We survey town sewers and equip our own crews and several partner firms. We need a tethered, wheeled camera crawler for large pipes, with a camera that can be raised and turned from the surface.

1. Volume is 60 a year. This is a premium tool: getting it back out of the pipe matters more than price. Wearing parts should be ordinary stock items.
2. It runs in round pipes from 600 mm upward. From 600 to 700 mm, the lens must be able to reach the pipe's centreline.
3. It passes over debris 100 mm high in the middle of the pipe.
4. Folded, it fits a van drawer 400 mm wide and 300 mm high. It weighs no more than 25 kg.
5. It travels at 25 m/min or more, steers, and hauls 40 N of cable drag up a 10 % slope.
6. The camera sees the whole pipe wall, going once round in 10 s or less, and looks at least 100 degrees to either side. It brings about 800 lm of light. A second, fixed view looks backward.
7. It is sealed to IP68, for 10 m of water with grit.
8. It works from our existing reels: 120 m of 7 mm tether, 2.76 ohm there and back, 54 V, 270 W, one data pair and two video pairs.
9. If it dies, we drag it back by the tether with up to 1,000 N. The drive must not lock the wheels.
10. It is lowered on ropes and must hang level. Each lifting point holds 400 N. It also survives being picked up by its top (180 N) and a 100 N knock on the camera.
11. The raised part carries 1.5 kg of extra equipment.
12. A damaged wheel, or the drive beside it, can be changed with hand tools without opening the sealed electronics.

---

I start with forces. I allow 20 kg, or 196 N. A 10 % slope asks 20 N, the cable 40 N and rolling about 10 N, so the wheels must push 70 N together. Turning on the spot drags the tyres sideways: at a friction of 0.6 and half a wheelbase of 153 mm that is 196 x 0.6 x 0.153 = 18 N m. The wheels stand 155 mm from the middle, so each side must push 58 N. Short turns therefore set the peak, and hauling sets the rating.

**Getting the belly over the debris**

The simplest layout puts the wheels on axles straight out of the hull. My hull reaches 27 mm below its axles, so on the nearly flat floor of a large pipe a 200 mm wheel leaves 73 mm of clearance, and the brief wants 100. Wheels large enough would be 254 mm across, so the axles would have to stand further apart than that, and the rear ones would run into the motors in the tail.

Instead I keep the hull narrow and high, and carry each axle down and outward through a drop case to a stock 200 x 50 pneumatic tyre. Hull axles are 148 mm apart, wheels 305 mm. Three module 1.5 gears of 22, 37 and 48 teeth bridge the 108 mm between axle and wheel shaft. The bridges between the cases clear the floor by 135 mm in the middle, and the cases stand 160 mm apart.

The cases also answer the repair need. Each hull axle is a sealed cartridge ending in a disc with a hexagon socket, and a 10 mm hexagon pin passes through the case into it. With its lock screw out, the pin draws clear. Case and wheel then come off and the hull stays shut.

**One motor for each side**

Four motors would leave a lifted wheel's share of torque unused. One motor a side, geared to both wheels, sends all of it to the wheel that grips. Two 26 mm gearmotors, 32 mm apart, take 58 mm of the hull's 59 mm room. Each turns a layshaft with two bevel pinions. A worm drive would be compact, but it would lock the wheels during a rescue.

The ratio is 35 x 2 x 48/22 = 153. At 7,500 rpm the wheels turn at 49 rpm, or 31 m/min. Rated torque is 0.046 x 153 x 0.72 = 5.1 N m a side, so 101 N of push in all against 70. The peak is double, so a side has 101 N for the 58 N of a turn. With all of one side's peak on one wheel, the last mesh sees 10.1 N m / 36 mm = 281 N. The 22-tooth gear bears the same force, at 281 / (10 x 1.5 x 0.33) = 57 MPa in its tooth roots and about 550 on the flanks. That is light work for 10 mm wide hardened steel teeth: even tempered steel stands about 200 and 700.

The wheel shaft is stainless 420, 15 mm thick in its bearings and 12 mm in the hub. With the full weight on two diagonal wheels, each carries 98 N, and a turn adds 59 N sideways at the tread. The weakest section is where the hub's keyseat starts: 98 x 29 + 59 x 100 = 8,700 N mm, or about 66 MPa in bending. The notch about doubles that to 130 MPa, and hardened 420 bears about 300 in rotating bending. The shocks of kerbs and drops are still to be worked out before release.

**Raising the lens**

The tyres ride on the pipe's curve. With a tyre section of 25 mm radius, the centre of a 600 mm pipe lies √(275² − 155²) + 25 = 252 mm above the tyres' lowest points. In a 700 mm pipe it is 311 mm. A fixed mast for the larger pipe would not fit the drawer, and any fixed mast suits one pipe only. A parallel arm swings the head backward as it rises. A flat scissor with 185 mm links goes straight up: 185 x sin 55° = 151 mm, which takes the lens from 183 to 334 mm.

A screw pulling the scissor's sliding end has almost no leverage when the links lie flat, so I turn the inner links instead. Frame, head and payload come to about 3.1 kg, which asks 30 N x 0.185 m = 5.6 N m at the start. The gearmotor gives 0.8 N m; through a 50:1 worm at 28 % break-away efficiency that is 11 N m. The worm's lead angle is 4.1 degrees, so it holds without a brake. Two Hall switches mark the ends of travel.

**The head**

Roll is endless through a slip ring, and the pod tilts 120 degrees each way. Both use a 12 mm gearmotor with a slip clutch. At 36 rpm, 18:64 teeth give 61 degrees/s of roll, six seconds a turn. After gear losses I expect 0.3 N m for roll and 0.18 N m for tilt. The head is nearly balanced, so seal drag is the real load and must be measured. Two lamps sit in the jaw tips and two beside the lens, about 260 lm each.

A 100 N knock at the fork's tip acts 150 mm ahead of the top frame: 15 N m. The joint there is shallow. Two M4 screws sit 10.5 mm above the frame's lower edge, so each takes about 710 N, or 81 MPa.

**Keeping water out**

Housings are 6061-T6, milled from solid and anodised. At 60 a year, casting patterns would not pay, and a porous casting would leak. Tools reach every pocket from a few sides, and inner corners are rounded for the cutter. Shafts are turned, and those that run in lip seals have hardened and ground tracks. Gears are hobbed, and links are cut from plate.

The hull is filled with dry gas at 1 bar. On the surface that pushes the lid up with about 2 kN, or 130 N for each of its 16 M2.5 screws. The 3 mm lid over a 59 mm span sees about 0.75 x 0.1 x (59/3)² = 29 MPa. The drop cases have no gas fill, so their shaft seals are 5 bar pressure types.

**Power and cables**

Two drive motors at peak take 2 x 2.1 A x 36 V = 151 W. Everything else adds about 35 W. At 4.5 A the tether loses 12.3 V, which leaves 41.7 V for 36 V motors. The reel then supplies about 240 W. When the crawler is dragged, the motors generate, and a chopper feeds a 39 ohm resistor screwed to the hull floor.

The tether's pull never reaches its plug. A grip and a 3 mm steel sling take it to a tow eye, and the sling is shorter than the cable beside it. A coiled lead follows the lift to the head.

I buy tyres, motors, bearings, seals, bevel gears, cameras, slip ring and connectors.

**Putting it together**

After the hull's dowels, the power board goes in. The drive line is built on its two bearing blocks at the bench, where its spring pins can be driven, and lowered in on dowels. Then come the drive board, the axle cartridges from the sides and the tail fittings. The lid goes on with the lift links already on it. Bridges, cases, head, top frame and wheels follow. Ten lid screws lie under the folded lift, so they are driven from the belly, and the hull still opens with the lift dead.

**Check against the brief**

- Wear parts: met for tyres, tubes, bearings and seals; missed for the worm sector, the drop gears and the head's roll and tilt gears, which are made to drawing. I ask the buyer whether spares of these, kept on our shelf, will do. Price: not costed.
- Lens on the centreline: met, 252 to 311 mm needed, 183 to 334 available.
- Debris: met, 135 mm in the middle.
- Drawer: met, 359 mm wide over the tyres' moulding whiskers. The rigid height is 221 mm; the coiled lead arches to about 251.
- Mass: 20 kg estimated; to be weighed.
- Speed and pull: met by calculation, 31 m/min and 101 N. Grip on slime is to be tested.
- View: the rear camera and the 120 degrees of tilt travel are met; six seconds a turn is to be tested against the seals' drag. A square view of the lower wall is missed: the front tyres hide it, and with the lift folded they fill much of the picture, so that part must be viewed at a slant, ahead of them. I ask the buyer before release whether that is enough; if not, the head must stand at least 50 mm further forward, which raises the knock's 15 N m to 20. The longer head carrier and its joint are then to be worked out; the model doesn't have them. Light is 1,040 lm at the LEDs, to be tested behind the lenses.
- IP68 at 10 m: to be tested.
- Reel: met for power, about 240 W at peak; data and video over 120 m are to be tested.
- Rescue: met by calculation for a straight pull, with 63 MPa in the tow eye's neck at 1,000 N, where stainless 303 yields at 190; an angled pull is to be tested. The drive turns backward, so there is also no holding brake. With the motors shorted it may creep on a steep slope. How fast must be worked out; if it matters, the controller must hold the wheels by the motors' encoders.
- Lowering: 400 N is met by calculation. The M8 eyes are rated 140 kg, and the 10 x 16 mm side tie that carries each one bends at 400 x 55 x 81 / 136 / 427 = 31 MPa. The eye's 19 mm offset adds about 12 MPa of shear; 6061-T6 yields at 240. Level hanging is to be tested.
- Picked up by the top: the worm sector's teeth hold by calculation; the lift is to be tested with the 180 N before release. 180 N x 0.185 m puts 33 N m on the sector, and I estimate 250 MPa in its teeth. The usual aluminium bronze yields at about 300, which is thin, and if the teeth give way, the hull drops 151 mm. So the sector is cut from nickel-aluminium bronze C63020, quenched and tempered to a yield of at least 500 MPa, twice the 250.
- Knock on the camera: the screws hold by calculation, with 81 MPa from above and at most 125 in the lower M3 pair from below, against 210 for the softest A2 class; the head and the lift are to be tested.
- Payload of 1.5 kg: met for the lift's torque, 11 N m against 5.6. The yoke has no threads for fastening it, so it must be clamped on until I know the equipment's hole pattern and add them.
- Repair with the hull shut: met, as hexagon keys reach every screw of wheel, pin and case from outside.

Two weak spots remain. The worm sector is a special part that the worm set's maker must cut to drawing, from hardened bronze. And the four tyres just touch a circle of about 601 mm, with the tether plug reaching further back, so the crawler cannot go level through a 600 mm manhole. I ask the buyer how wide the manholes are; for 600 mm, the wheelbase must shrink and the tail needs an angled plug.

design.py (build123d, millimetres) builds the pieces and their assembly, and ends with product, the parts list, where each made piece names the folder of its shop programs. Its other words: bodies: what moves as one, the first standing still; joins: how the copies of a body hold; joints: a tree, each at 0 in the pose drawn; stops: copies that meet at the end of a range; loops: pins that close a linkage; couples: gears, screws, belts and cables; rolls: how it runs on the floor; cables: drawn only; order: each copy with the way it comes from, and how far; show: about six seconds of the product at work; along: threaded on before the wire is fixed; carries: the load of its use; yearly: how many are made in a year; spec: the ratings, loads, sizes and flows of such a product; drives: what moves each axis; tools: tool points with their payload. Part 1 of 4:

FILE: design.py
"""Tethered four-wheel sewer crawler: a sealed tractor with lift and roll-and-tilt camera, on a drop-gear carriage.

x runs across, the nose points to -y, z is up. Tractor pieces have their origin midway between the axles, at axle height.
Drop-case and wheel pieces have z outward from the case's inner face. Head pieces have z forward from the carrier's face.
"""
import math
from functools import cache

from build123d import *


# ---------------------------------------------------------------- wheels
TYRE_D, TYRE_W, TRACK = 200, 46, 310
TREAD_PITCHES, TREAD_DEPTH, SEAM_W, SEAM_H = 48, 2.4, 0.5, 1.5
WHISKERS, WHISKER_D, WHISKER_L, WHISKER_R = 12, 0.6, 3.5, 64  # left by the mould's vents, on each shoulder and side wall
RIM_D, RIM_SEAT_D, RIM_WELL_D, RIM_W, RIM_FLANGE, RIM_DISH, RIM_WEB = 110, 92, 86, 19, 4, 1.5, 5
HUB_D, HUB_FLANGE_D, HUB_FLANGE, WHEEL_BOLT_R = 48, 76, 9, 32.5
VALVE_R, VALVE_D, VALVE_NOTCH = 33, 7, 4
VALVE_ANGLES = (60, 105, 65, 80)  # ahead of top, wheel by wheel

# ---------------------------------------------------------------- drop cases
CASE_X, CASE_T, COVER_T = 80, 15, 9
CASE_LOW_R, CASE_TOP_R, CASE_EDGE = 50, 30, 0.8
AXLE_Y, DROP = 74, 74
PAD_SCREW = (88.3, 203.5)  # blanks the thread for a guard; y from the middle, z from the floor
CASE_FLOOR, GEAR_FACE, GEAR_ROOM_TOP = 8, 10, 19
DROP_M, WHEEL_TEETH, IDLER_TEETH, INPUT_TEETH = 1.5, 48, 37, 22
IDLER_AT = DROP_M * (WHEEL_TEETH + IDLER_TEETH) / 2
INPUT_AT = IDLER_AT + DROP_M * (IDLER_TEETH + INPUT_TEETH) / 2
SLOPE = math.asin(DROP / INPUT_AT)
WHEEL_Y, AXLE_Z = AXLE_Y + INPUT_AT * math.cos(SLOPE), TYRE_D / 2 + DROP
GEAR_Z, CASE_OUT, WHEEL_Z = CASE_FLOOR + 0.5, CASE_T + COVER_T, TRACK / 2 - CASE_X
COVER_BOSS_D, COVER_BOSS_END, HUB_SEAT, HUB_FLOOR = 40, 44, 45, 71
COVER_SCREWS = [(-45.5, 0), (INPUT_AT + 25.5, 0)] + [(x, s * y) for x, y in ((0, 45.5), (48, 36.5), (84, 30)) for s in (1, -1)]
COVER_DOWELS = [(28, 40.5), (28, -40.5)]
CAP_FLANGE, CAP_END, CAP_SCREW_R = 6, 35, 25
CASE_BOSS_D, CAP_BOSS_D, BOSS_H, END_FLOAT = 10, 6, 4, 0.15  # bosses keep the screw holes over the gear room blind
BOSS_ROOM = BOSS_H + 0.3  # a boss stands clear of its pocket's floor, so only the wide faces bear
WHEEL_KEY_Z, GEAR_KEY_Z, HEX_AF, HEX_END = 54, 13.5, 10, 4  # the short hexagon lets the drive pin rock between its two sockets
WHEEL_TRACK_D, WHEEL_TRACK_START = 14.92, 29.5
KNOB_START, KNOB_SEAT, KNOB_END = 39, 47, 53
PIN_LOCK_X, PIN_LOCK_L = 55, 20  # the lock screw passes through the drive pin with play, and is tightened on the socket's far flat

# ---------------------------------------------------------------- carriage (y from the middle, z from the floor)
BRIDGE_FACE, BRIDGE_T, BRIDGE_LOW, BRIDGE_TOP, LEG_X, LEG_LOW = 133, 14, 135, 147, 67, 104
BRIDGE_SCREW = (126, 121)
BRIDGE_DOWELS = [(126, 140), (126, 111)]
BAR_FACE, BAR_BACK, BAR_TOP, LUG_X, LUG_TIP, LUG_SCREW, BAR_SCREWS = 131, 113, 160, 66, 157.5, (148.5, 152.5), (45, 124)
LUG_BEVEL = (12, 8)
TIE_T, TIE_END, TIE_Z, TIE_H, TIE_SCREWS = 10, 96, 144, 16, (68, 88)
EYE_X, EYE_Y, EYE_LUG = 94, 13, 22  # the lowering eyes stand clear of the yoke, abreast of the centre of mass
EYE_THREAD, EYE_SHANK, EYE_COLLAR, EYE_D, EYE_RING = 8, 13, (20, 6), 20, 8  # DIN 580 M8
HULL_BOLT_X, HULL_DOWEL_X, HULL_BOLT_Y = 16, 27, 94.5

# ---------------------------------------------------------------- tractor (z from the axles)
HULL_X, HULL_FRONT, HULL_LOW, HULL_TOP, LID_TOP = 38, -100, BRIDGE_TOP - AXLE_Z, 19, 22
HULL_REAR, ROOM_X, ROOM_FRONT, ROOM_REAR = 244, 29.5, -91.5, 234
FLOOR, GEAR_FLOOR, MOTOR_FLOOR, BOSS_TOP = -23, -17, -11, -18.6
LID_SCREW_X, BELLY_SEAT = 34.6, -3  # where the folded lift covers the lid, its screws come from the belly
LID_RELIEF, LID_RELIEF_R = 0.5, 10  # the lid drops between the flanges of the axle carriers with play
LID_SCREWS = [(s * x, y) for x, y in ((LID_SCREW_X, 150), (LID_SCREW_X, 200), (12, 240)) for s in (-1, 1)]
BELLY_SCREWS = [(s * 6.5, -96.6) for s in (-1, 1)] + [(s * LID_SCREW_X, y) for y in (-50, -2, 46, 100) for s in (-1, 1)]
CARRIER_D, CARRIER_END, CARRIER_SPIGOT, CARRIER_SCREW_R, DISC_D, DISC_END, DISC_SCREW_R = 48, 46, 32, 20, 38, 58, 11
CARRIER_LINE, DISC_LINE, LINE_W, LINE_DEEP = 39.8, 48.5, 1, 0.5
AXLE_TRACK, AXLE_SEAL = (39.5, 48), 4
LAY_X, LAY_FRONT, LAY_REAR = 16, -63, 113
LAY_FLOAT = 1  # the gearhead places the layshaft, so its front shoulder stands clear of the bearing
LAY_STEPS = [(5.99, -46 + LAY_FLOAT), (8, -44), (10, 56), (8, 83), (5.99, LAY_REAR)]  # thick between its bearings, to hold the overhung pinion in mesh
BEVEL_M, BEVEL_TEETH, PINION_TEETH, BEVEL_FACE, PINION_END, PINION_SCREW = 1, 30, 15, 5, 23, 19.5
MOTOR_FACE, MOTOR_SCREW_R, GEARHEAD = 125, 10, 35
COUPLING_Y, COUPLING_D, COUPLING_L, COUPLING_PINS, COUPLING_PIN_D = 105, 12, 18, (4, 14), 2
SHAFT_FLAT, FLAT_PLAY = 0.5, 0.02
BLOCK_X, BLOCK_TOP, GEAR_WALL_REAR, GEAR_BLOCK_REAR, WELL_FRONT = 29.3, 13, -39, -31.5, -28
ARM_X, ARM_TOP, CHEEK_TOP, POST_TOP, WORM_WELL = 18, -9, -6, -3.6, (11.5, -68)
GEAR_BLOCK_SCREWS, MOTOR_BLOCK_SCREWS = [(-26, -44), (26, -44), (0, -83)], [(0, 106), (0, 116)]
GEAR_BLOCK_DOWELS, MOTOR_BLOCK_DOWELS = [(-14, -78), (14, -78)], [(0, 99.7), (0, 122.3)]
BOARD_T, BOARD_X, BOARD_FRONT, BOARD_REAR, STANDOFF = 1.6, 28, -24, 56, 24
POWER_FRONT, POWER_REAR, POWER_TAIL, POWER_NOTCH, POWER_LUG = -18, 87, (19.5, 57), (10.5, 38), 4.5
BOARD_POSTS, POWER_SCREWS = [(s * 24.5, y) for y in (-11, 44) for s in (-1, 1)], [(s * 16, 83.5) for s in (-1, 1)]
MOTOR_PLUGS, LIFT_PLUG, SWITCH_PLUG, LINK_PLUG = [(s * 9, 52) for s in (-1, 1)], (12.5, -20), (22.6, -20), (-16.5, -20)  # on the drive board
TETHER_PLUG, HEAD_PLUG, CAMERA_PLUG, FEED_PLUG, BRAKE_PLUG = (0, 73), (4.8, 82.5), (-7.3, 82.5), (0, 62), (-5.5, 52)  # on the power board, between the layshafts
RESISTOR_Y, RESISTOR_SIZE, RESISTOR_HOLE = 175, (15.8, 20.7, 5), 5.3  # the brake resistor, TO-247, lies on a pad of the hull's floor under the motors
RESISTOR_LEGS = [(s * 5.08, -21, 2.8) for s in (-1, 1)]  # their tips
TAIL_SOCKET, GLAND_AT, REAR_CAMERA, FILL_VALVE, TOW_EYE = (0, -6), (23, 8), (-23, 8), (23, -15), (-23, -17)
TAIL_BORE = 20
TAIL_THREADS = [(TAIL_SOCKET, 20, 1, 12), (GLAND_AT, 12, 1.5, 16), (REAR_CAMERA, 12, 1.5, 16), (FILL_VALVE, 8, 1, 9), (TOW_EYE, 6, 1, 11)]  # place, diameter, pitch, depth

# ---------------------------------------------------------------- lift
PIVOT_Y, PIVOT_Z, LINK_L, LINK_T, LINK_H, LINK_GAP, LIFT_ANGLE = -57, 29, 185, 5, 12, 0.25, 55
TOWER_X, TOWER_HALF, TOWER_TOP, TOWER_BORE, TOWER_PLAY, TOWER_MOUTH = 11, 17, 40.5, 13, 0.6, HULL_TOP + 2
INNER_X = TOWER_X + LINK_GAP
OUTER_X = INNER_X + LINK_T + LINK_GAP
RAIL_X = OUTER_X + LINK_T + LINK_GAP
SLIDE_END = PIVOT_Y + LINK_L
SLIDE_START = PIVOT_Y + LINK_L * math.cos(math.radians(LIFT_ANGLE))
RAIL_FRONT, RAIL_TOP = 42, 35
WORM_M, WORM_D, WORM_ENDS, SECTOR_TEETH, SECTOR_CUT, SECTOR_FACE, SECTOR_R = 1.25, 17.5, (-7.5, 5.5), 50, 11, 10, 33.5
SECTOR_HUB, SECTOR_WAIST, SECTOR_LEAN = 9.5, (17.5, 24), 4 * 360 / SECTOR_TEETH  # the waist by radius and angle
SECTOR_HEX, LIFT_SHAFT_D, LIFT_JOURNAL, LIFT_RING_X = 11, 10, 9.97, 8.1  # the O-rings pass the sector's hexagon untouched
LINK_HEX, LINK_HEX_R, LINK_EYE, TIE_PIN_AT = 8, 0.6, 6.5, 42
LIFT_MAGNET_R, BRACKET_X, BRACKET_FRONT, BRACKET_Z, BRACKET_SCREW, BRACKET_SEAT = 17, (6, 14), -70, (10, 18), (9.5, -43), 15  # a switch at each end of the lift's travel
WORM_CENTRES, WORM_LEAD = (WORM_D + WORM_M * SECTOR_TEETH) / 2, math.pi * WORM_M
WORM_Z = PIVOT_Z - WORM_CENTRES
WORM_FLOAT = 0.3  # end float of the worm between its thrust bearings, which the lift's weight takes up
WORM_POST, WORM_WALL, WORM_BUSH = WORM_ENDS[0] - WORM_FLOAT - 4, WORM_ENDS[1] + 4.5, 8  # thrust bearings F5-12M and F6-12M
WORM_COLLAR, WORM_PIN, WORM_PIN_D, MOTOR_PLATE_T, LIFT_MOTOR_L = (18.5, 25), 22, 1.5, 3.5, 62
LIFT_MOTOR_FACE = GEAR_BLOCK_REAR + MOTOR_PLATE_T
LIFT_MOTOR_SCREWS, PLATE_SCREWS = [(0, -7.5), (0, 7.5)], [(0, -14), (0, 14)]  # up and across from the worm's axis
FRAME_X, FRAME_LOW, FRAME_KNEE, FRAME_TOP, FRAME_CEILING, DECK_X = 37.5, 22.5, 28, 38.5, 36, 27
FRAME_FRONT, SKIRT_END, FRAME_REAR, DECK_TOP = -82, 108, 135, 43
COVER_FRONT, COVER_LAND, COVER_RAMP = FRAME_FRONT - 3, 0.6, 13
STOP_SCREWS, STOP_SEAT = [(s * 29.5, y) for y in (-76, -20) for s in (-1, 1)], 34
FRAME_SCREW = (33.3, 26.6)
BROW_SCREW, BROW_SEAT, BROW_NOTCH, FRAME_DOWEL, FRAME_JAMB = (23.5, 33), -18, 7.5, (23.5, 26.2), -70  # the upper screws carry the head's overhang
DECK_SCREWS, KEEL_SCREWS, SHARED_SCREWS = [(s * 6, -26) for s in (-1, 1)], [(s * 6.5, 56) for s in (-1, 1)], [(s * 7, 120) for s in (-1, 1)]
LEAD_X, LEAD_WAY, LEAD_SOCKET_Z, KEEL_END, KEEL_WELL, FRAME_BOSS = 16.5, 3.2, 34, 160, 31, 31
YOKE_X, YOKE_FRONT, YOKE_L, YOKE_TOP, YOKE_LOW, ARCH_X, ARCH_R, YOKE_EDGE = 66.5, -8, 50, 47, -20, 55, 24, 0.5
YOKE_SCREWS = [(s * 24.3, y) for y in (1, 33) for s in (-1, 1)]

# ---------------------------------------------------------------- head (y up from the roll axis)
HEAD_Y, HEAD_Z, APRON_T = -111, 9, 10
NOSE_X, NOSE_LOW, NOSE_HIGH, NOSE_L, NECK_D, NECK_END, CROWN_X, BROW_X = 30, -22.5, 22, 17, 38, 29, 10, 12
NOSE_BLEND = 6.5  # eases the seal's two reverse bends
NOSE_SCREW, NOSE_BACK_SCREW, SCORE, CARRIER_SCORE = (23.5, -17.5), (26.3, 8), 0.6, (34.5, 10)
NOSE_DOWEL, NOSE_LEDGE, ROLL_JOURNAL, ROLL_TRACK_D, ROLL_SEAL_Z = (26.3, -6), 2, 19.99, 22, 24
ROLL_SHOULDER = ROLL_SEAL_Z - 0.5  # the front bearing's inner ring turns clear of the seal's back
ROLL_BEARINGS = (7.4, ROLL_SHOULDER - 7)  # rear faces of the two 6804
HEAD_D, FORK_START, FORK_END, FORK_WEB, JAW_GAP, JAW_FLAT, JAW_COVER = 54, 33, 121, 9, 27, 17, (38, 108)
JAW_SCREWS = [(s * 18, z) for z in (47, 62, 103) for s in (-1, 1)]
FORK_SCREWS = [(22 * math.cos(math.radians(a)), 22 * math.sin(math.radians(a))) for a in (25, 155, 205, 335)]
POD_D, POD_H, POD_START, POD_SEAM, POD_END, TILT_AT = 42, 26, 75, 109, 122, 93
LAMP_L, LAMP_W, POD_LAMP_X, JAW_LAMP_Y = 20, 7, 15.3, 18.5
LAMP_FLOOR, LENS_Z, LENS_T, LENS_LEDGE, LAMP_PAD = 112.7, 115.3, 2, 0.8, 5.4
POD_SCREW, POD_SCREW_SEAT, LEAD_BUSH_D, POD_LEAD_X = (11.8, 10.4), 96.5, 2.5, 13.2
POD_SPOT_X, POD_SPOT_W = 16, 4  # spot faces, on which the drill starts square for the trunnions' set screws
FORK_ROOM, JAW_PORT, JAW_WELL, JAW_LEAD_Y, JAW_LEAD_D, JAW_LEAD_SLOPE = 50.5, (5.5, 46.4), (6.5, 102), 16.5, 1.3, 10
HEAD_M, HEAD_PINION, ROLL_TEETH, TILT_IDLER, TILT_TEETH, HEAD_FACE = 0.5, 18, 64, 51, 36, 3.5
HEAD_ROOM, HEAD_POCKET, HEAD_BOARD_TOP = [(21, 19), (21, -11.5), (14.5, -18.5)], -8, 13
LEAD_PLUGS, ROLL_PLUG, RING_PLUGS = [(17, 8), (17, -0.2)], (-17, 7), [(4.8, 9.2), (-5.2, 9.2)]  # on the head board
SLIP_RING_D, SLIP_RING_Z, ROTOR_Z, SPINDLE_BORE, SLEEVE_D = 12.5, 16.5, 10.5, 9, 8
FORK_BOARD_Z, FORK_BOARD_T, FORK_BOARD_SCREWS, FORK_PLUG_R = 39, 1, [(0, -11.9), (0, 11.9)], 9.6
FORK_PLUGS = {"tilt motor": -35, "lamps": 35, "tilt switch": 140, "pod": 210}  # degrees round the fork board
HOME_R, MAGNET_D, MAGNET_T, SWITCH_D, SWITCH_T = 13, 3, 2, 5, 2.5
JAW_COVER_X, JAW_ROOM, JAW_WAY, POD_FLOOR = 20.6, 4.2, 6.2, 97.5
HEAD_MOTOR_SCREWS, ROLL_PLATE_SCREWS, ROLL_PLATE_T, TILT_FLOOR = [(-4.5, 0), (4.5, 0)], [(-10.2, -3.9), (10.2, -3.9)], 1.5, 3
TRUNNION_END, TRUNNION_STEP, TRUNNION_RINGS = 3.5, 9, ((7, (JAW_GAP / 2 + JAW_FLAT) / 2), (6, 6.5))  # the pod's O-ring is the smaller, and passes the set screw's hole untouched
ROLL_MOTOR_Y = HEAD_M * (HEAD_PINION + ROLL_TEETH) / 2
TILT_IDLER_AT = TILT_AT - HEAD_M * (TILT_TEETH + TILT_IDLER) / 2
TILT_MOTOR_AT = TILT_IDLER_AT - HEAD_M * (TILT_IDLER + HEAD_PINION) / 2
ROLL_GEAR_Z, SPINDLE_END, ROLL_SCREW_R, TRUNNION_SCREW_Y, HEAD_BOARD_SCREWS = 3.4, 6.5, 7.5, 10.75, [(-17.9, -8.5), (17.9, -8.5)]
SPINDLE_GAP = 0.3  # the roll wheel seats on the inner ring, clear of the spindle's end

# ---------------------------------------------------------------- standard sizes
PITCH = {1.6: 0.35, 2: 0.4, 2.5: 0.45, 3: 0.5, 4: 0.7, 5: 0.8, 6: 1, 8: 1.25}
CLEARANCE = {1.6: 1.8, 2: 2.4, 2.5: 2.9, 3: 3.4, 4: 4.5, 5: 5.5, 6: 6.6}
CAP_HEAD = {1.6: 3, 2: 3.8, 2.5: 4.5, 3: 5.5, 4: 7, 5: 8.5, 6: 10}
BEARINGS = {686: (6, 13, 5), 696: (6, 15, 5), 6000: (10, 26, 8), 6002: (15, 32, 9), 6801: (12, 21, 5), 6802: (15, 24, 5), 6803: (17, 26, 5), 6804: (20, 32, 7)}
DROP_BACKLASH, SECTOR_BACKLASH, HEAD_BACKLASH = 0.1, 0.1, 0.05
SNUG, TIGHT, EASY, SLIP = 0.01, 0.02, 0.01, 0.03  # interference of a pressed bearing ring and of a pressed pin; play of a ring that slides in and of a dowel
SPRUNG = 0.1  # a free spring pin is this much over its hole
UP, DOWN = (Align.CENTER, Align.CENTER, Align.MIN), (Align.CENTER, Align.CENTER, Align.MAX)
X, Y, Z = Vector(1, 0, 0), Vector(0, 1, 0), Vector(0, 0, 1)
CUT, SIDES = Mode.SUBTRACT, (-1, 1)
CORNERS = [(-1, -1), (1, -1), (-1, 1), (1, 1)]


# ================================================================ features
def at(x, y, z, way=Z, x_dir=None):
    """A place whose z points along way."""
    return Location(Plane((x, y, z), x_dir=x_dir, z_dir=way))


def ring_of(r, count, start=0):
    return [(r * math.cos(math.radians(start + 360 * k / count)), r * math.sin(math.radians(start + 360 * k / count))) for k in range(count)]


def block(x0, x1, y0, y1, z0, z1, mode=Mode.ADD):
    with Locations(((x0 + x1) / 2, (y0 + y1) / 2, (z0 + z1) / 2)):
        Box(abs(x1 - x0), abs(y1 - y0), abs(z1 - z0), mode=mode)


def drilled(places, d, deep):
    with Locations(*places):
        Cylinder(d / 2, deep, align=DOWN, mode=CUT)


def seat(places, d, deep, lead=0.4):
    """A bore with a lead-in."""
    drilled(places, d, deep)
    with Locations(*places):
        Cone(d / 2, d / 2 + lead, lead, align=DOWN, mode=CUT)


def tapped(places, d, deep):
    """A blind thread, drilled two pitches deeper."""
    drilled(places, d, deep)
    drilled(places, d - PITCH[d], deep + 2 * PITCH[d])


def sunk(places, d, deep):
    """A clearance hole for an ISO 10642 head."""
    seat(places, CLEARANCE[d], deep, 1.12 * d - CLEARANCE[d] / 2)


def counterbored(places, d, deep, head_deep):
    drilled(places, CLEARANCE[d], deep)
    drilled(places, CAP_HEAD[d] + 0.5, head_deep)


def rounded(points, r=0):
    """A polygon; a third number at a point is the radius there."""
    with BuildSketch() as s:
        with BuildLine():
            Polyline(*[p[:2] for p in points], close=True)
        make_face()
        for p in points:
            if radius := p[2] if len(p) > 2 else r:
                fillet(s.vertices().sort_by_distance((p[0], p[1], 0))[0], radius)
    face = s.sketch.face()
    return face if face.normal_at().Z > 0 else -face


def mirrored(half):
    """A whole outline from its half on +x."""
    return half + [(-p[0], *p[1:]) for p in half[::-1] if p[0]]


def oblong(x0, x1, y0, y1, r=0):
    return rounded([(x0, y0), (x1, y0), (x1, y1), (x0, y1)], r)


def disc(d):
    return Face(Wire.make_circle(d / 2))


def slab(face, z0, z1, mode=Mode.ADD, plane=Plane.XY):
    extrude(plane * Pos(0, 0, z0) * face, z1 - z0, dir=plane.z_dir, mode=mode)


def grown(face, by):
    return Face(face.outer_wire().offset_2d(by))


def cord_groove(room, cord):
    """The gland of an O-ring cord that runs round a room."""
    return grown(room, 0.8 + 1.35 * cord) - grown(room, 0.8)


def turned(start, outside, inside=(), edge=0.3):
    """A turned body along z from start. outside and inside list (diameter, z at which it ends); outer corners are chamfered."""
    def steps(rows):
        return [(d / 2, z) for (d, end), before in zip(rows, [start] + [z for _, z in rows]) for z in (before, end)]
    corners = [Vector(p) for p in steps(outside) + steps(list(inside) or [(0, outside[-1][1])])[::-1]]
    points = []
    for a, b, c in zip(corners[-1:] + corners, corners, corners[1:] + corners[:1]):
        if edge and b.X > 0 and (b - a).cross(c - b).Z > 0 and min((b - a).length, (c - b).length) > 2.6 * edge:
            points += [b + (a - b).normalized() * edge, b + (c - b).normalized() * edge]
        else:
            points.append(b)
    revolve(Plane.XZ * rounded([(p.X, p.Y) for p in points]), Axis.Z)


def spun(points, mode=Mode.ADD):
    revolve(Plane.XZ * rounded(points), Axis.Z, mode=mode)


def ring_groove(d, cord, z):
    """The groove of a radial O-ring in a spigot of diameter d, centred on z."""
    half = 0.675 * cord
    spun([(d / 2 - 0.78 * cord, z - half), (d / 2 + 0.1, z - half), (d / 2 + 0.1, z + half), (d / 2 - 0.78 * cord, z + half)], CUT)


def turned_line(d, z):
    spun([(r, z + s * LINE_W / 2) for r, s in ((d / 2 - LINE_DEEP, -1), (d / 2 + 0.1, -1), (d / 2 + 0.1, 1), (d / 2 - LINE_DEEP, 1))], CUT)


def teeth(m, count, backlash):
    """The outline of a 20 degree involute gear with a tooth on +x."""
    pitch, base = m * count / 2, m * count / 2 * math.cos(math.radians(20))
    root, tip = pitch - 1.25 * m, pitch + m
    roll = lambda r: math.tan(a := math.acos(min(1, base / r))) - a
    half = lambda r: (math.pi * m / 2 - backlash) / (2 * pitch) + roll(pitch) - roll(r)
    spot = lambda r, a: (r * math.cos(a), r * math.sin(a))
    foot, step, edges = max(base, root), 2 * math.pi / count, []
    for a in (k * step for k in range(count)):
        for s in SIDES:
            edges.append(Edge.make_three_point_arc(*(spot(r, a + s * half(r)) for r in (foot, (foot + tip) / 2, tip))))
            if foot > root:
                edges.append(Edge.make_line(spot(root, a + s * half(foot)), spot(foot, a + s * half(foot))))
        edges.append(Edge.make_three_point_arc(spot(tip, a - half(tip)), spot(tip, a), spot(tip, a + half(tip))))
        edges.append(Edge.make_three_point_arc(spot(root, a + half(foot)), spot(root, a + step / 2), spot(root, a + step - half(foot))))
    return Face(Wire(edges))


def hobbed(m, count, z0, z1, backlash):
    slab(disc(m * (count + 4)) - teeth(m, count, backlash), z0, z1, CUT)


def tip_d(m, count):
    return m * (count + 2)


def hexagon(af, r=0):
    return rounded(ring_of(af / math.sqrt(3), 6), r)


def hex_socket():
    """The drive pin's socket in a hardened gear: its corners are relieved to R0.6."""
    return hexagon(HEX_AF + 0.1) + [Pos(x, y) * disc(1.2) for x, y in ring_of(HEX_AF / math.sqrt(3) - 0.2, 6)]


def keyseat(d, width, length, z):
    """A DIN 6885 keyseat on +x."""
    with BuildSketch() as s:
        SlotOverall(length, width, rotation=90)
    slab(Pos(0, z) * s.sketch.face(), d / 2 - 0.6 * width, d, CUT, Plane.YZ)


def stadium(length, width, rotation=0):
    with BuildSketch() as s:
        SlotOverall(length, width, rotation=rotation)
    return s.sketch.face()


def blended(circles, r, *more):
    """Circles (x, y, radius) and faces run together, with radius r in the waists."""
    first, *rest = [Pos(x, y) * disc(2 * radius) for x, y, radius in circles] + list(more)
    face = first.fuse(*rest).clean().face()
    ways = lambda v: [e.tangent_at(k) for e in face.edges() for k in (0, 1) if (e @ k - Vector(v)).length < 1e-5]
    return face.fillet_2d(r, [v for v in face.vertices() if abs(ways(v)[0].dot(ways(v)[-1])) < 0.999])


# ================================================================ drop cases
def on_case(y, z, hand=1):
    """A point of the side view in a case's own coordinates."""
    u, v = WHEEL_Y - y, z - TYRE_D / 2
    return u * math.cos(SLOPE) + v * math.sin(SLOPE), hand * (v * math.cos(SLOPE) - u * math.sin(SLOPE))


@cache
def pear():
    lean = math.asin((CASE_LOW_R - CASE_TOP_R) / INPUT_AT)
    low, top = [(x + r * math.sin(lean), r * math.cos(lean)) for x, r in ((0, CASE_LOW_R), (INPUT_AT, CASE_TOP_R))]
    with BuildSketch() as s:
        with BuildLine():
            ThreePointArc(low, (-CASE_LOW_R, 0), (low[0], -low[1]))
            Line((low[0], -low[1]), (top[0], -top[1]))
            ThreePointArc((top[0], -top[1]), (INPUT_AT + CASE_TOP_R, 0), top)
            Line(top, low)
        make_face()
    return s.sketch.face()


@cache
def gear_room():
    return blended([(x, 0, tip_d(DROP_M, n) / 2 + 1) for x, n in ((0, WHEEL_TEETH), (IDLER_AT, IDLER_TEETH), (INPUT_AT, INPUT_TEETH))], 8)


def drop_case(hand):
    """The gear housing, with the pad that guards its top."""
    pad = rounded([on_case(y, z, hand) for y, z in ((61, 195), (66, 207), (91, 207), (96, 188))])
    inner = lambda *spots: [at(*on_case(y, z, hand), 0, -Z) for y, z in spots]
    bosses = inner(BRIDGE_SCREW, *((y, TIE_Z) for y in TIE_SCREWS))
    with BuildPart() as p:
        slab(blended([], 3.5, pear(), pad), 0, CASE_T)
        chamfer(p.faces().sort_by(Axis.Z)[0].edges(), CASE_EDGE)
        with Locations((INPUT_AT, 0)):
            Cylinder(17, 6, align=DOWN)  # seal boss
        with Locations(*bosses):
            Cylinder(CASE_BOSS_D / 2, BOSS_H, align=UP)
        slab(gear_room(), CASE_FLOOR, CASE_T, CUT)
        slab(cord_groove(gear_room(), 1.5), CASE_T - 1.15, CASE_T, CUT)
        seat([at(0, 0, CASE_FLOOR)], 24 + EASY, 6 + END_FLOAT)  # 6802
        drilled([at(0, 0, 2)], 20, 0.6)
        seat([at(IDLER_AT, 0, CASE_FLOOR)], 10, 6)
        seat([at(INPUT_AT, 0, CASE_FLOOR)], 26 + EASY, 5.5 + END_FLOAT)  # 6803
        drilled([at(INPUT_AT, 0, CASE_FLOOR)], 22, 14)
        seat([at(INPUT_AT, 0, -6, -Z)], 26, 6.5)  # shaft seal 17 x 26 x 6
        tapped([at(x, y, CASE_T) for x, y in COVER_SCREWS], 3, 6.5)
        tapped([at(*on_case(*PAD_SCREW, hand), CASE_T)], 2.5, 9)
        seat([at(*on_case(*PAD_SCREW, hand), CASE_T)], 2.5, 2, 1.55)
        seat([at(x, y, CASE_T) for x, y in COVER_DOWELS], 3 - TIGHT, CASE_T, 0.3)
        tapped(inner(LUG_SCREW) + [boss * Pos(0, 0, BOSS_H) for boss in bosses], 5, 8.3)
        seat(inner(*BRIDGE_DOWELS), 5 + SLIP, 5.5, 0.3)
    return p.part


@cache
def make_drop_case_a():
    return drop_case(1)


@cache
def make_drop_case_b():
    return drop_case(-1)


CAP_BOSS, *CAP_SCREWS = ring_of(CAP_SCREW_R, 3, 180)


@cache
def make_case_cover():
    with BuildPart() as p:
        slab(pear(), CASE_T, CASE_OUT)
        chamfer(p.faces().sort_by(Axis.Z)[-1].edges(), CASE_EDGE)
        slab(disc(COVER_BOSS_D), CASE_OUT, COVER_BOSS_END)
        slab(Pos(INPUT_AT, 0) * Pos(*CAP_BOSS) * disc(CAP_BOSS_D), CASE_OUT, CASE_OUT + BOSS_H)
        tapped([Pos(INPUT_AT, 0) * at(*CAP_BOSS, CASE_OUT + BOSS_H)], 3, 5)
        slab(gear_room(), CASE_T, GEAR_ROOM_TOP, CUT)
        slab(Pos(IDLER_AT, 0) * disc(14), GEAR_ROOM_TOP - 0.9, GEAR_ROOM_TOP)
        seat([at(IDLER_AT, 0, GEAR_ROOM_TOP - 0.9, -Z)], 10, 4.4)
        seat([at(0, 0, GEAR_ROOM_TOP, -Z)], 32 + EASY, 10)  # 6002
        drilled([at(0, 0, COVER_BOSS_END)], 23, 16)
        seat([at(0, 0, COVER_BOSS_END)], 26, 14)  # two shaft seals 15 x 26 x 7
        seat([at(INPUT_AT, 0, CASE_OUT)], 32, COVER_T)
        sunk([at(x, y, CASE_OUT) for x, y in COVER_SCREWS], 3, COVER_T)
        drilled([at(INPUT_AT + x, y, CASE_OUT) for x, y in CAP_SCREWS], 3, COVER_T)
        seat([at(x, y, CASE_T, -Z) for x, y in COVER_DOWELS], 3.1, 5.5, 0.3)
    return p.part


@cache
def make_input_cap():
    with BuildPart() as p:
        turned(GEAR_ROOM_TOP, [(31.96, CASE_OUT), (2 * CASE_TOP_R - 2 * CASE_EDGE, CASE_OUT + CAP_FLANGE), (42, CAP_END)], [(26 + EASY, 24.5), (22, 27), (37, CAP_END)], 0.5)  # 6803; shaft seal 17 x 37 x 7
        ring_groove(32, 1.5, 21.8)
        drilled([at(x, y, CASE_OUT + CAP_FLANGE) for x, y in (CAP_BOSS, *CAP_SCREWS)], CLEARANCE[3], CAP_FLANGE)
        drilled([at(*CAP_BOSS, CASE_OUT, -Z)], CAP_BOSS_D + 0.5, BOSS_ROOM)
    return p.part


@cache
def make_wheel_gear():
    with BuildPart() as p:
        turned(GEAR_Z, [(tip_d(DROP_M, WHEEL_TEETH), GEAR_Z + GEAR_FACE)], [(15.02, GEAR_Z + GEAR_FACE)])
        hobbed(DROP_M, WHEEL_TEETH, GEAR_Z, GEAR_Z + GEAR_FACE, DROP_BACKLASH)
        block(0, 9.8, -2.5, 2.5, GEAR_Z, GEAR_Z + GEAR_FACE, CUT)  # DIN 6885 keyway
    return p.part


@cache
def make_gear_spacer():
    with BuildPart() as p:
        turned(GEAR_Z + GEAR_FACE, [(20, 20)], [(15.1, 20)], 0)
    return p.part


@cache
def make_idler_gear():
    with BuildPart() as p:
        turned(GEAR_Z, [(tip_d(DROP_M, IDLER_TEETH), GEAR_Z + GEAR_FACE)], [(22, 10), (26 - SNUG, GEAR_Z + GEAR_FACE)])  # 6000
        hobbed(DROP_M, IDLER_TEETH, GEAR_Z, GEAR_Z + GEAR_FACE, DROP_BACKLASH)
    return p.part


@cache
def make_input_gear():
    with BuildPart() as p:
        turned(-6, [(17 + SNUG, GEAR_Z - 1), (19.5, GEAR_Z), (tip_d(DROP_M, INPUT_TEETH), GEAR_Z + GEAR_FACE), (19.5, GEAR_Z + GEAR_FACE + 1), (17 + SNUG, 34)], [(HEX_AF + 0.1, 22), (13, 34)])
        hobbed(DROP_M, INPUT_TEETH, GEAR_Z, GEAR_Z + GEAR_FACE, DROP_BACKLASH)
        slab(hex_socket(), -6, 22, CUT)
    return p.part


@cache
def make_idler_pin():
    with BuildPart() as p:
        turned(2.6, [(10 + TIGHT, CASE_FLOOR), (14, 10), (10 + SNUG, 18), (9.96, 21.9)])
    return p.part


@cache
def make_wheel_shaft():
    with BuildPart() as p:
        turned(2, [(15 + SNUG, 7), (17.8, GEAR_Z), (15 + SNUG, WHEEL_TRACK_START), (WHEEL_TRACK_D, HUB_SEAT), (11.97, HUB_FLOOR - 0.5)])
        keyseat(15, 5, 10, GEAR_KEY_Z)
        keyseat(12, 4, 16, WHEEL_KEY_Z)
        tapped([at(0, 0, HUB_FLOOR - 0.5)], 6, 10.6)
    return p.part


@cache
def make_drive_pin():
    with BuildPart() as p:
        turned(DISC_END - 6 - CASE_X, [(11.6, HEX_END), (7.97, KNOB_SEAT)], edge=0.6)
        slab(disc(14) - hexagon(HEX_AF), -CASE_X, HEX_END, CUT)
        drilled([at(0, -HEX_AF / 2, PIN_LOCK_X - CASE_X, -Y)], CLEARANCE[3], HEX_AF)
        tapped([at(0, 0, KNOB_SEAT)], 4, 8)
    return p.part


@cache
def make_knob():
    with BuildPart() as p:
        turned(KNOB_START, [(16, KNOB_SEAT), (25, KNOB_END)], [(8, KNOB_SEAT), (CLEARANCE[4], KNOB_END)], 0.6)
        sunk([at(0, 0, KNOB_END)], 4, 4)
    return p.part


# ================================================================ wheels
WHEEL_BOLTS = ring_of(WHEEL_BOLT_R, 4, 45)


@cache
def make_hub():
    web = WHEEL_Z - RIM_WEB
    with BuildPart() as p:
        turned(CASE_OUT + 1, [(HUB_D, web - HUB_FLANGE), (HUB_FLANGE_D, web), (HUB_D - 0.1, WHEEL_Z + RIM_WEB + 1)], [(COVER_BOSS_D + 1, HUB_SEAT), (12, HUB_FLOOR), (41, WHEEL_Z + RIM_WEB + 1)], 0.5)
        block(0, 7.8, -2, 2, HUB_SEAT, HUB_FLOOR, CUT)  # DIN 6885 keyway
        drilled([at(x, y, web) for x, y in WHEEL_BOLTS], 6, HUB_FLANGE)
        slab(Pos(VALVE_R + 5, 0) * stadium(24, 13), web - HUB_FLANGE, web, CUT)
    return p.part


@cache
def make_hub_washer():
    with BuildPart() as p:
        turned(HUB_FLOOR, [(40, HUB_FLOOR + 4.5)], [(CLEARANCE[6], HUB_FLOOR + 4.5)])
        sunk([at(0, 0, HUB_FLOOR + 4.5)], 6, 4.5)
    return p.part


@cache
def make_rim_half():
    """Half of the split rim of a 200 x 50 tyre; z = 0 is the split."""
    bead = RIM_W - RIM_FLANGE
    with BuildPart() as p:
        spun([(HUB_D / 2 + 0.4, 0), (RIM_SEAT_D / 2 - 0.5, 0), (RIM_SEAT_D / 2, 0.5), (RIM_SEAT_D / 2, bead), (RIM_D / 2 - 0.8, bead), (RIM_D / 2, bead + 0.8), (RIM_D / 2, RIM_W - 0.8), (RIM_D / 2 - 0.8, RIM_W),
              (RIM_D / 2 - 1.5, RIM_W), (RIM_WELL_D / 2 + 0.4, RIM_W - RIM_DISH), (RIM_WELL_D / 2, RIM_W - RIM_DISH - 0.4),
              (RIM_WELL_D / 2, RIM_WEB, 2), (HUB_D / 2 + 0.4, RIM_WEB), (HUB_D / 2, RIM_WEB - 0.4), (HUB_D / 2, 0.4)])
        drilled([at(x, y, RIM_WEB) for x, y in WHEEL_BOLTS], CLEARANCE[6], RIM_WEB)
        drilled([at(VALVE_R + 1, 0, RIM_WEB)], 11, RIM_WEB)
        block(VALVE_R + 1, RIM_SEAT_D / 2, -VALVE_NOTCH, VALVE_NOTCH, 0, VALVE_NOTCH, CUT)
    return p.part


@cache
def make_tyre():
    """A 200 x 50 block-tread tyre."""
    crown, r, half, bead, wall = TYRE_D / 2 - TREAD_DEPTH - 0.25, 23, TYRE_W / 2, RIM_W - RIM_FLANGE, 3.5
    on_crown = lambda a, less=0: (crown - r + (r - less) * math.cos(math.radians(a)), (r - less) * math.sin(math.radians(a)))
    centre = [(-4.2, -1.2), (-1, -3.6), (3.8, -3), (3, 1.4), (-1.6, 4.2)]
    middle = [(-5, 0), (-0.4, -4.8), (5, -0.6), (0.6, 5)]
    shoulder = [(-3.4, -2), (2, -3.8), (3.4, 2.4), (-2, 3.8)]
    rib = [(-1.8, -2.6), (1.8, -2.6), (1.4, 2.6), (-1.4, 2.6)]
    rows = [(11, 0, centre, TREAD_DEPTH), (31, 0.5, middle, TREAD_DEPTH), (50, 0, shoulder, TREAD_DEPTH - 0.4), (65, 0.5, rib, 1.2)]
    with BuildPart() as p:
        with BuildSketch(Plane.XZ):
            with BuildLine():
                for less, seat_w in ((0, bead), (wall, bead - 5)):
                    ThreePointArc(on_crown(-72, less), on_crown(0, less), on_crown(72, less))
                    for s in SIDES:
                        ThreePointArc(on_crown(s * 72, less), (crown - r - 2, s * (half - less)), (RIM_D / 2 + less, s * seat_w))
                for s in SIDES:
                    Polyline((RIM_D / 2, s * bead), (RIM_SEAT_D / 2, s * bead), (RIM_SEAT_D / 2, s * (bead - 5)), (RIM_D / 2 + wall, s * (bead - 5)))
            make_face()
            with Locations((crown, 0)):
                Rectangle(2 * SEAM_H, SEAM_W)  # the mould's seam
        revolve(axis=Axis.Z)
        blocks = []
        for s in SIDES:
            for angle, shift, outline, high in rows:
                x, z = on_crown(s * angle)
                knob = at(x, 0, z, (math.cos(math.radians(angle)), 0, s * math.sin(math.radians(angle))), s * Y) * Solid.extrude(Pos(0, 0, -1.2) * rounded(outline), (0, 0, high + 1.2))
                blocks += [Rot(0, 0, (k + shift + (s > 0) / 2) * 360 / TREAD_PITCHES) * knob for k in range(TREAD_PITCHES)]
            angle, _, _, high = rows[2]
            x, z = on_crown(s * angle, -high)
            for root in (at(x, 0, z, X.rotate(Axis.Y, -s * angle)), at(WHISKER_R, 0, s * (half - 2), s * Z)):
                whisker = root * Solid.make_cylinder(WHISKER_D / 2, WHISKER_L + 1, Plane.XY.offset(-1))
                blocks += [Rot(0, 0, k * 360 / WHISKERS + (s > 0) * 180 / TREAD_PITCHES) * whisker for k in range(WHISKERS)]
        add(blocks, clean=False)
    return p.part


@cache
def make_inner_tube():
    """The tube as it lies in the tyre."""
    with BuildPart() as p:
        for less, mode in ((0, Mode.ADD), (1, CUT)):
            with BuildSketch(Plane.XZ):
                with BuildLine():
                    ThreePointArc((59 + less / 2, less - 10), (94.3 - less, 0), (59 + less / 2, 10 - less))
                    Polyline((59 + less / 2, 10 - less), (RIM_SEAT_D / 2 + less, 9.9 - less), (RIM_SEAT_D / 2 + less, less - 9.9), (59 + less / 2, less - 10))
                make_face()
            revolve(axis=Axis.Z, mode=mode)
        drilled([at(RIM_SEAT_D / 2 + 2, 0, 0, X)], VALVE_D, 4)
    return p.part


@cache
def make_tyre_valve():
    """Bent 8V1 valve, pointing inboard."""
    with BuildPart() as p:
        with BuildLine():
            FilletPolyline((RIM_SEAT_D / 2 + 1, 0, 0), (VALVE_R, 0, 0), (VALVE_R, 0, -33), radius=4)
        with BuildSketch(Plane.YZ.offset(RIM_SEAT_D / 2 + 1)):
            Circle(VALVE_D / 2)
        sweep()
        slab(disc(11), RIM_SEAT_D / 2 + 1, RIM_SEAT_D / 2 + 2, plane=Plane.YZ)
        drilled([at(VALVE_R, 0, -33, -Z)], 4.5, 4)
    return p.part


# ================================================================ carriage
HULL_BOLTS, HULL_DOWELS = [[(s * x, -HULL_BOLT_Y) for s in SIDES] for x in (HULL_BOLT_X, HULL_DOWEL_X)]


@cache
def make_bridge():
    back = BRIDGE_T - BRIDGE_FACE
    across = lambda spot, x, way: [at(s * x, -spot[0], spot[1], way * s * X) for s in SIDES]
    with BuildPart() as p:
        slab(rounded(mirrored([(CASE_X, BRIDGE_TOP), (CASE_X, LEG_LOW), (LEG_X + 9, LEG_LOW), (LEG_X, LEG_LOW + 9), (LEG_X, BRIDGE_LOW, 5.5)])), -back, BRIDGE_FACE, plane=Plane.XZ)
        slab(rounded(mirrored([(45, back - 1), (45, back), (32, back, 5.5), (32, 8 - HULL_BOLT_Y, 5)])), BRIDGE_LOW, BRIDGE_TOP)  # shelf
        drilled(across(BRIDGE_SCREW, CASE_X, 1), CLEARANCE[5], CASE_X - LEG_X)
        drilled(across(BRIDGE_SCREW, CASE_X, 1), CASE_BOSS_D + 0.5, BOSS_ROOM)
        for pin in BRIDGE_DOWELS:
            seat(across(pin, CASE_X, 1), 5 - TIGHT, 6.5, 0.3)
        for d, spots in ((6, HULL_BOLTS), (4, [(s * BAR_SCREWS[0], -BAR_SCREWS[1]) for s in SIDES])):
            heads = [at(x, y, BRIDGE_LOW, -Z) for x, y in spots]
            drilled(heads, CLEARANCE[d], BRIDGE_TOP - BRIDGE_LOW)
            seat(heads, CAP_HEAD[d] + 0.5, d, 0.3)
        seat([at(x, y, BRIDGE_TOP) for x, y in HULL_DOWELS], 5 - TIGHT, BRIDGE_TOP - BRIDGE_LOW, 0.3)
        drilled([at(x, y, BRIDGE_TOP) for x, y in BELLY_SCREWS[:2]], CAP_HEAD[2.5] + 0.5, BRIDGE_TOP - BRIDGE_LOW)
    return p.part


@cache
def make_nose_bar():
    with BuildPart() as p:
        slab(rounded(mirrored([(CASE_X, -BAR_BACK), (CASE_X, -LUG_TIP), (LUG_X, -LUG_TIP), (LUG_X, -BAR_FACE, 8)])), BRIDGE_TOP, BAR_TOP)
        slab(rounded([(-LUG_TIP, BAR_TOP - LUG_BEVEL[1]), (-LUG_TIP, BAR_TOP), (LUG_BEVEL[0] - LUG_TIP, BAR_TOP)]), -CASE_X, CASE_X, CUT, Plane.YZ)
        drilled([at(s * CASE_X, -LUG_SCREW[0], LUG_SCREW[1], s * X) for s in SIDES], CLEARANCE[5], CASE_X - LUG_X)
        tapped([at(s * BAR_SCREWS[0], -BAR_SCREWS[1], BRIDGE_TOP, -Z) for s in SIDES], 4, 9.5)
    return p.part


TIE_HOLES = [s * y for y in TIE_SCREWS for s in SIDES]


@cache
def make_side_tie():
    """Joins a side's two cases, and carries a lowering eye on a lug between them. Turned over, it serves the other side."""
    front, rear, tip = EYE_Y - EYE_LUG / 2, EYE_Y + EYE_LUG / 2, CASE_X - EYE_X - EYE_LUG / 2
    with BuildPart() as p:
        slab(rounded([(-TIE_END, 0), (front, 0, 6), (front, tip, 8), (rear, tip, 8), (rear, 0, 6), (TIE_END, 0), (TIE_END, TIE_T, 2), (-TIE_END, TIE_T, 2)]), -TIE_H / 2, TIE_H / 2, plane=Plane.XZ)
        drilled([at(EYE_Y, TIE_H / 2, CASE_X - EYE_X, Y)], EYE_THREAD, TIE_H)
        drilled([at(x, 0, TIE_T) for x in TIE_HOLES], CLEARANCE[5], TIE_T)
        drilled([at(x, 0, 0, -Z) for x in TIE_HOLES], CASE_BOSS_D + 0.5, BOSS_ROOM)
    return p.part


# ================================================================ tractor
CARRIER_SCREWS, DISC_SCREWS, MOTOR_SCREWS = ring_of(CARRIER_SCREW_R, 4, 45), ring_of(DISC_SCREW_R, 3, 90), ring_of(MOTOR_SCREW_R, 4, 45)


@cache
def hull_room():
    return oblong(-ROOM_X, ROOM_X, ROOM_FRONT, ROOM_REAR, 5.5)


@cache
def hull_outline():
    return oblong(-HULL_X, HULL_X, HULL_FRONT, HULL_REAR, 5)


def hull_well():
    """Under the worm and the power board, which lies on a lug at each of its screws."""
    (x, front), (post, first), (_, second), (rear_x, rear) = WORM_WELL, *BOARD_POSTS[1::2], POWER_SCREWS[1]
    lug, r = post - POWER_LUG + 0.5, 5.5
    return rounded(mirrored([(x, front, r), (x, POWER_FRONT - 6), (lug, POWER_FRONT - 6, r), (lug, first + POWER_LUG), (ROOM_X, first + POWER_LUG, r), (ROOM_X, second - POWER_LUG, r), (lug, second - POWER_LUG),
                             (lug, second + POWER_LUG), (ROOM_X, second + POWER_LUG, r), (ROOM_X, rear - POWER_LUG, r), (rear_x - POWER_LUG, rear - POWER_LUG), (rear_x - POWER_LUG, 88.5, r)]))


def resistor_base():
    wide, long, _ = RESISTOR_SIZE
    return oblong(-wide / 2, wide / 2, RESISTOR_HOLE - long, RESISTOR_HOLE)

@cache
def make_hull():
    tail = lambda spot: [at(spot[0], HULL_REAR, spot[1], Y)]
    with BuildPart() as p:
        slab(hull_outline(), HULL_LOW, HULL_TOP)
        slab(hull_room(), MOTOR_FLOOR, HULL_TOP, CUT)
        slab(oblong(-ROOM_X, ROOM_X, -88.5, 88.5, 5.5), GEAR_FLOOR, MOTOR_FLOOR, CUT)
        slab(oblong(-ROOM_X, ROOM_X, WELL_FRONT, 88.5, 5.5), BOSS_TOP, GEAR_FLOOR, CUT)
        slab(hull_well(), FLOOR, GEAR_FLOOR, CUT)
        slab(oblong(-ROOM_X, ROOM_X, MOTOR_FACE, ROOM_REAR - 8, 5.5), FLOOR, MOTOR_FLOOR, CUT)
        slab(Pos(0, RESISTOR_Y) * grown(resistor_base(), 2), FLOOR, GEAR_FLOOR)
        slab(cord_groove(hull_room(), 1.5), HULL_TOP - 1.15, HULL_TOP, CUT)
        tapped([at(x, y, HULL_TOP) for x, y in LID_SCREWS], 2.5, 6)
        counterbored([at(x, y, HULL_LOW, -Z) for x, y in BELLY_SCREWS], 2.5, HULL_TOP - HULL_LOW, BELLY_SEAT - HULL_LOW)
        seat([at(sx * HULL_X, sy * AXLE_Y, 0, sx * X) for sx, sy in CORNERS], CARRIER_SPIGOT, 18, 0.6)
        tapped([at(sx * HULL_X, sy * AXLE_Y + y, z, sx * X) for sx, sy in CORNERS for y, z in CARRIER_SCREWS], 3, 5.5)
        tapped([at(x, y, GEAR_FLOOR) for x, y in GEAR_BLOCK_SCREWS], 3, 7)
        tapped([at(0, RESISTOR_Y, GEAR_FLOOR)], 3, 6)
        tapped([at(x, y, MOTOR_FLOOR) for x, y in MOTOR_BLOCK_SCREWS], 4, 8.5)
        seat([at(x, y, GEAR_FLOOR) for x, y in GEAR_BLOCK_DOWELS] + [at(x, y, MOTOR_FLOOR) for x, y in MOTOR_BLOCK_DOWELS], 3 - TIGHT, 4.5, 0.3)
        tapped([at(x, y, BOSS_TOP) for x, y in BOARD_POSTS + POWER_SCREWS], 2.5, 5.2)
        tapped([at(x, s * y, HULL_LOW, -Z) for x, y in HULL_BOLTS for s in SIDES], 6, 11.6)
        seat([at(x, s * y, HULL_LOW, -Z) for x, y in HULL_DOWELS for s in SIDES], 5 + SLIP, 7, 0.3)
        for spot, d, pitch, deep in TAIL_THREADS:
            drilled(tail(spot), d, deep)
            drilled(tail(spot), d - pitch, deep + 2 * pitch if spot == TOW_EYE else TAIL_BORE)
    return p.part


def slide_slot():
    return Pos((SLIDE_START + SLIDE_END) / 2, PIVOT_Z) * stadium(SLIDE_END - SLIDE_START + 5.2, 5.2)


@cache
def make_lid():
    with BuildPart() as p:
        slab(hull_outline(), HULL_TOP, LID_TOP)
        for sx, sy in CORNERS:
            slab(Pos(sx * (HULL_X - LID_RELIEF + LID_RELIEF_R), sy * AXLE_Y) * stadium(CARRIER_D, 2 * LID_RELIEF_R, 90), HULL_TOP, LID_TOP, CUT)
        slab(oblong(-TOWER_X, TOWER_X, PIVOT_Y - TOWER_HALF, PIVOT_Y + TOWER_HALF, 3), LID_TOP, TOWER_TOP)
        for s in SIDES:
            block(s * RAIL_X, s * (DECK_X - LINK_GAP), RAIL_FRONT, FRAME_REAR - 1, LID_TOP, RAIL_TOP)
        slab(slide_slot(), -DECK_X, DECK_X, CUT, Plane.YZ)
        for play, top in ((0.2, TOWER_TOP - 1.5), (2.5, TOWER_MOUTH)):  # the sector's pocket, and a wider mouth whose corners clear its waist
            slab(oblong(-SECTOR_FACE / 2 - play, SECTOR_FACE / 2 + play, PIVOT_Y - TOWER_HALF + 1.8, PIVOT_Y + TOWER_HALF - 1.8, 2.6), HULL_TOP, top, CUT)
        seat([at(s * TOWER_X, PIVOT_Y, PIVOT_Z, s * X) for s in SIDES], TOWER_BORE, TOWER_X, 0.3)
        sunk([at(x, y, LID_TOP) for x, y in LID_SCREWS], 2.5, LID_TOP - HULL_TOP)
        drilled([at(x, y, LID_TOP) for x, y in BELLY_SCREWS], 2.5, LID_TOP - HULL_TOP)
    return p.part


@cache
def make_axle_carrier():
    with BuildPart() as p:
        end = AXLE_TRACK[1] - 0.4
        turned(27, [(CARRIER_SPIGOT - 0.04, HULL_X), (CARRIER_D, CARRIER_END), (26, end)], [(26 + EASY, 32), (22, 33), (18, 34.5), (21 - SNUG, AXLE_TRACK[0]), (22, end)])  # 6803, 6801, two shaft seals 14 x 22 x 4
        ring_groove(CARRIER_SPIGOT, 1.5, 34.5)
        turned_line(CARRIER_D, CARRIER_LINE)
        counterbored([at(x, y, CARRIER_END) for x, y in CARRIER_SCREWS], 3, CARRIER_END - HULL_X, 4.5)
    return p.part


@cache
def make_axle():
    with BuildPart() as p:
        turned(25, [(9.98, 34.5), (12, AXLE_TRACK[0]), (14, AXLE_TRACK[1]), (31.9, DISC_END - 6)])
        block(4, 6, -6, 6, 25, 33.5, CUT)
        tapped([at(0, 0, 25, -Z)], 4, 9.5)
        drilled([at(x, y, DISC_END - 6) for x, y in DISC_SCREWS], 4, DISC_END - 6 - AXLE_TRACK[1])
    return p.part


@cache
def make_coupling_disc():
    with BuildPart() as p:
        turned(CARRIER_END + 0.5, [(DISC_D, DISC_END)], [(32, DISC_END - 6), (HEX_AF + 0.1, DISC_END)], 0.5)
        turned_line(DISC_D, DISC_LINE)
        slab(hexagon(HEX_AF + 0.1), DISC_END - 6, DISC_END, CUT)
        sunk([at(x, y, DISC_END) for x, y in DISC_SCREWS], 4, 6)
        drilled([at(0, -DISC_D / 2, PIN_LOCK_X, -Y)], 3, DISC_D / 2)
    return p.part


def bevel_teeth(count, mate):
    """Straight bevel teeth with the apex at the origin and a tooth on +x, and the corners (r, z) of their root cone."""
    cone, length = math.atan2(count, mate), BEVEL_M * math.hypot(count, mate) / 2
    along, out = Vector(math.sin(cone), 0, math.cos(cone)), Vector(math.cos(cone), 0, -math.sin(cone))
    spur, small = length * math.tan(cone), 1 - BEVEL_FACE / length
    base = spur * math.cos(math.radians(20))
    roll = lambda r: math.tan(a := math.acos(min(1, base / r))) - a
    flank = [(r * math.sin(t := (math.pi * BEVEL_M / 2 - 0.14) / (2 * spur) + roll(spur) - roll(r)), r * math.cos(t) - spur) for r in (spur + h * BEVEL_M for h in (-1.6, -0.5, 0, 0.45, 0.9))]
    big = [along * length + out * h + Y * w for w, h in mirrored(flank)]
    tooth = Solid.make_loft([Wire.make_polygon([v * k for v in big]) for k in (small, 1)], ruled=True)
    spot = lambda k, h: ((v := (along * length + out * h) * k).X, v.Z)
    return [Rot(0, 0, 360 * k / count) * tooth for k in range(count)], spot(small + 0.004, -2), spot(small + 0.004, -1.2), spot(0.997, -1.2), spot(0.997, -2)


@cache
def make_bevel_wheel():
    """Module 1, 30 teeth, with its bore finished to 10 with a flat; z from the apex."""
    cogs, recess, toe, heel, back = bevel_teeth(BEVEL_TEETH, PINION_TEETH)
    shoulder = 27 - LAY_X
    with BuildPart() as p:
        spun([(0, recess[1]), recess, toe, heel, back, (9.9, shoulder - 1), (9.9, shoulder), ((17 + SNUG) / 2, shoulder), ((17 + SNUG) / 2, shoulder + 5.4), (7.3, shoulder + 5.4), (7.3, shoulder + 7.5), (0, shoulder + 7.5)])
        add(cogs)
        drilled([at(0, 0, shoulder + 7.5)], 10, 1.2)
        slab(disc(10) - oblong(4.02, 6, -6, 6), 8.7, shoulder + 7.5, CUT)
        drilled([at(0, 0, 5, -Z)], 9, 1.1)
        sunk([at(0, 0, 6.1, -Z)], 4, 3)
    return p.part


def flatted_bore(d):
    """A close fit on a shaft with a flat: the flat carries the torque, and a set screw only keeps the piece in its place."""
    return disc(d + FLAT_PLAY) - oblong(d / 2 - SHAFT_FLAT + FLAT_PLAY, d, -d, d)


@cache
def make_bevel_pinion():
    """Module 1, 15 teeth, with its bore finished to 6 with a flat, and a set screw; z from the apex."""
    cogs, _, toe, heel, back = bevel_teeth(PINION_TEETH, BEVEL_TEETH)
    with BuildPart() as p:
        spun([(0, toe[1]), toe, heel, back, (6, back[1] + 0.6), (6, PINION_END - 0.5), (4, PINION_END - 0.5), (4, PINION_END), (0, PINION_END)])
        add(cogs)
        slab(flatted_bore(6), 0, PINION_END, CUT)
        drilled([at(6, 0, PINION_SCREW, X)], 3, 6)
    return p.part


LAY_FLATS = [(LAY_FRONT, PINION_END - AXLE_Y + 0.5), (AXLE_Y + 9.5, LAY_REAR)]


@cache
def make_layshaft():
    with BuildPart() as p:
        turned(LAY_FRONT, LAY_STEPS)
        for ends in LAY_FLATS:
            block(3 - SHAFT_FLAT, 4, -4, 4, *ends, CUT)
        drilled([at(3, 0, COUPLING_Y + COUPLING_PINS[0], X)], COUPLING_PIN_D, 6)
    return p.part


@cache
def make_motor_coupling():
    """A reamed sleeve; a coiled spring pin through each shaft carries the torque without play."""
    with BuildPart() as p:
        turned(0, [(COUPLING_D, COUPLING_L)], [(6, COUPLING_L)])
        drilled([at(COUPLING_D / 2, 0, z, X) for z in COUPLING_PINS], COUPLING_PIN_D, COUPLING_D)
    return p.part


@cache
def make_motor_block():
    front = AXLE_Y + PINION_END
    with BuildPart() as p:
        slab(oblong(-BLOCK_X, BLOCK_X, front, MOTOR_FACE, 1), MOTOR_FLOOR, BLOCK_TOP)
        seat([at(s * LAY_X, front, 0, -Y) for s in SIDES], 13 - SNUG, 5, 0.3)  # 686
        seat([at(s * LAY_X, MOTOR_FACE, 0, Y) for s in SIDES], 13, MOTOR_FACE - COUPLING_Y + 1, 0.3)  # pilot of the 26 mm gearhead
        drilled([at(s * LAY_X, MOTOR_FACE, 0, Y) for s in SIDES], 10, MOTOR_FACE - front)
        drilled([at(s * LAY_X + x, front, z, -Y) for s in SIDES for x, z in MOTOR_SCREWS], CLEARANCE[3], MOTOR_FACE - front)
        drilled([at(s * LAY_X, COUPLING_Y + y, BLOCK_TOP) for s in SIDES for y in COUPLING_PINS], 5, BLOCK_TOP - MOTOR_FLOOR)  # for the pin punch above and its anvil below
        counterbored([at(x, y, BLOCK_TOP) for x, y in MOTOR_BLOCK_SCREWS], 4, BLOCK_TOP - MOTOR_FLOOR, 6)
        seat([at(x, y, MOTOR_FLOOR, -Z) for x, y in MOTOR_BLOCK_DOWELS], 3 + SLIP, 5, 0.3)
    return p.part
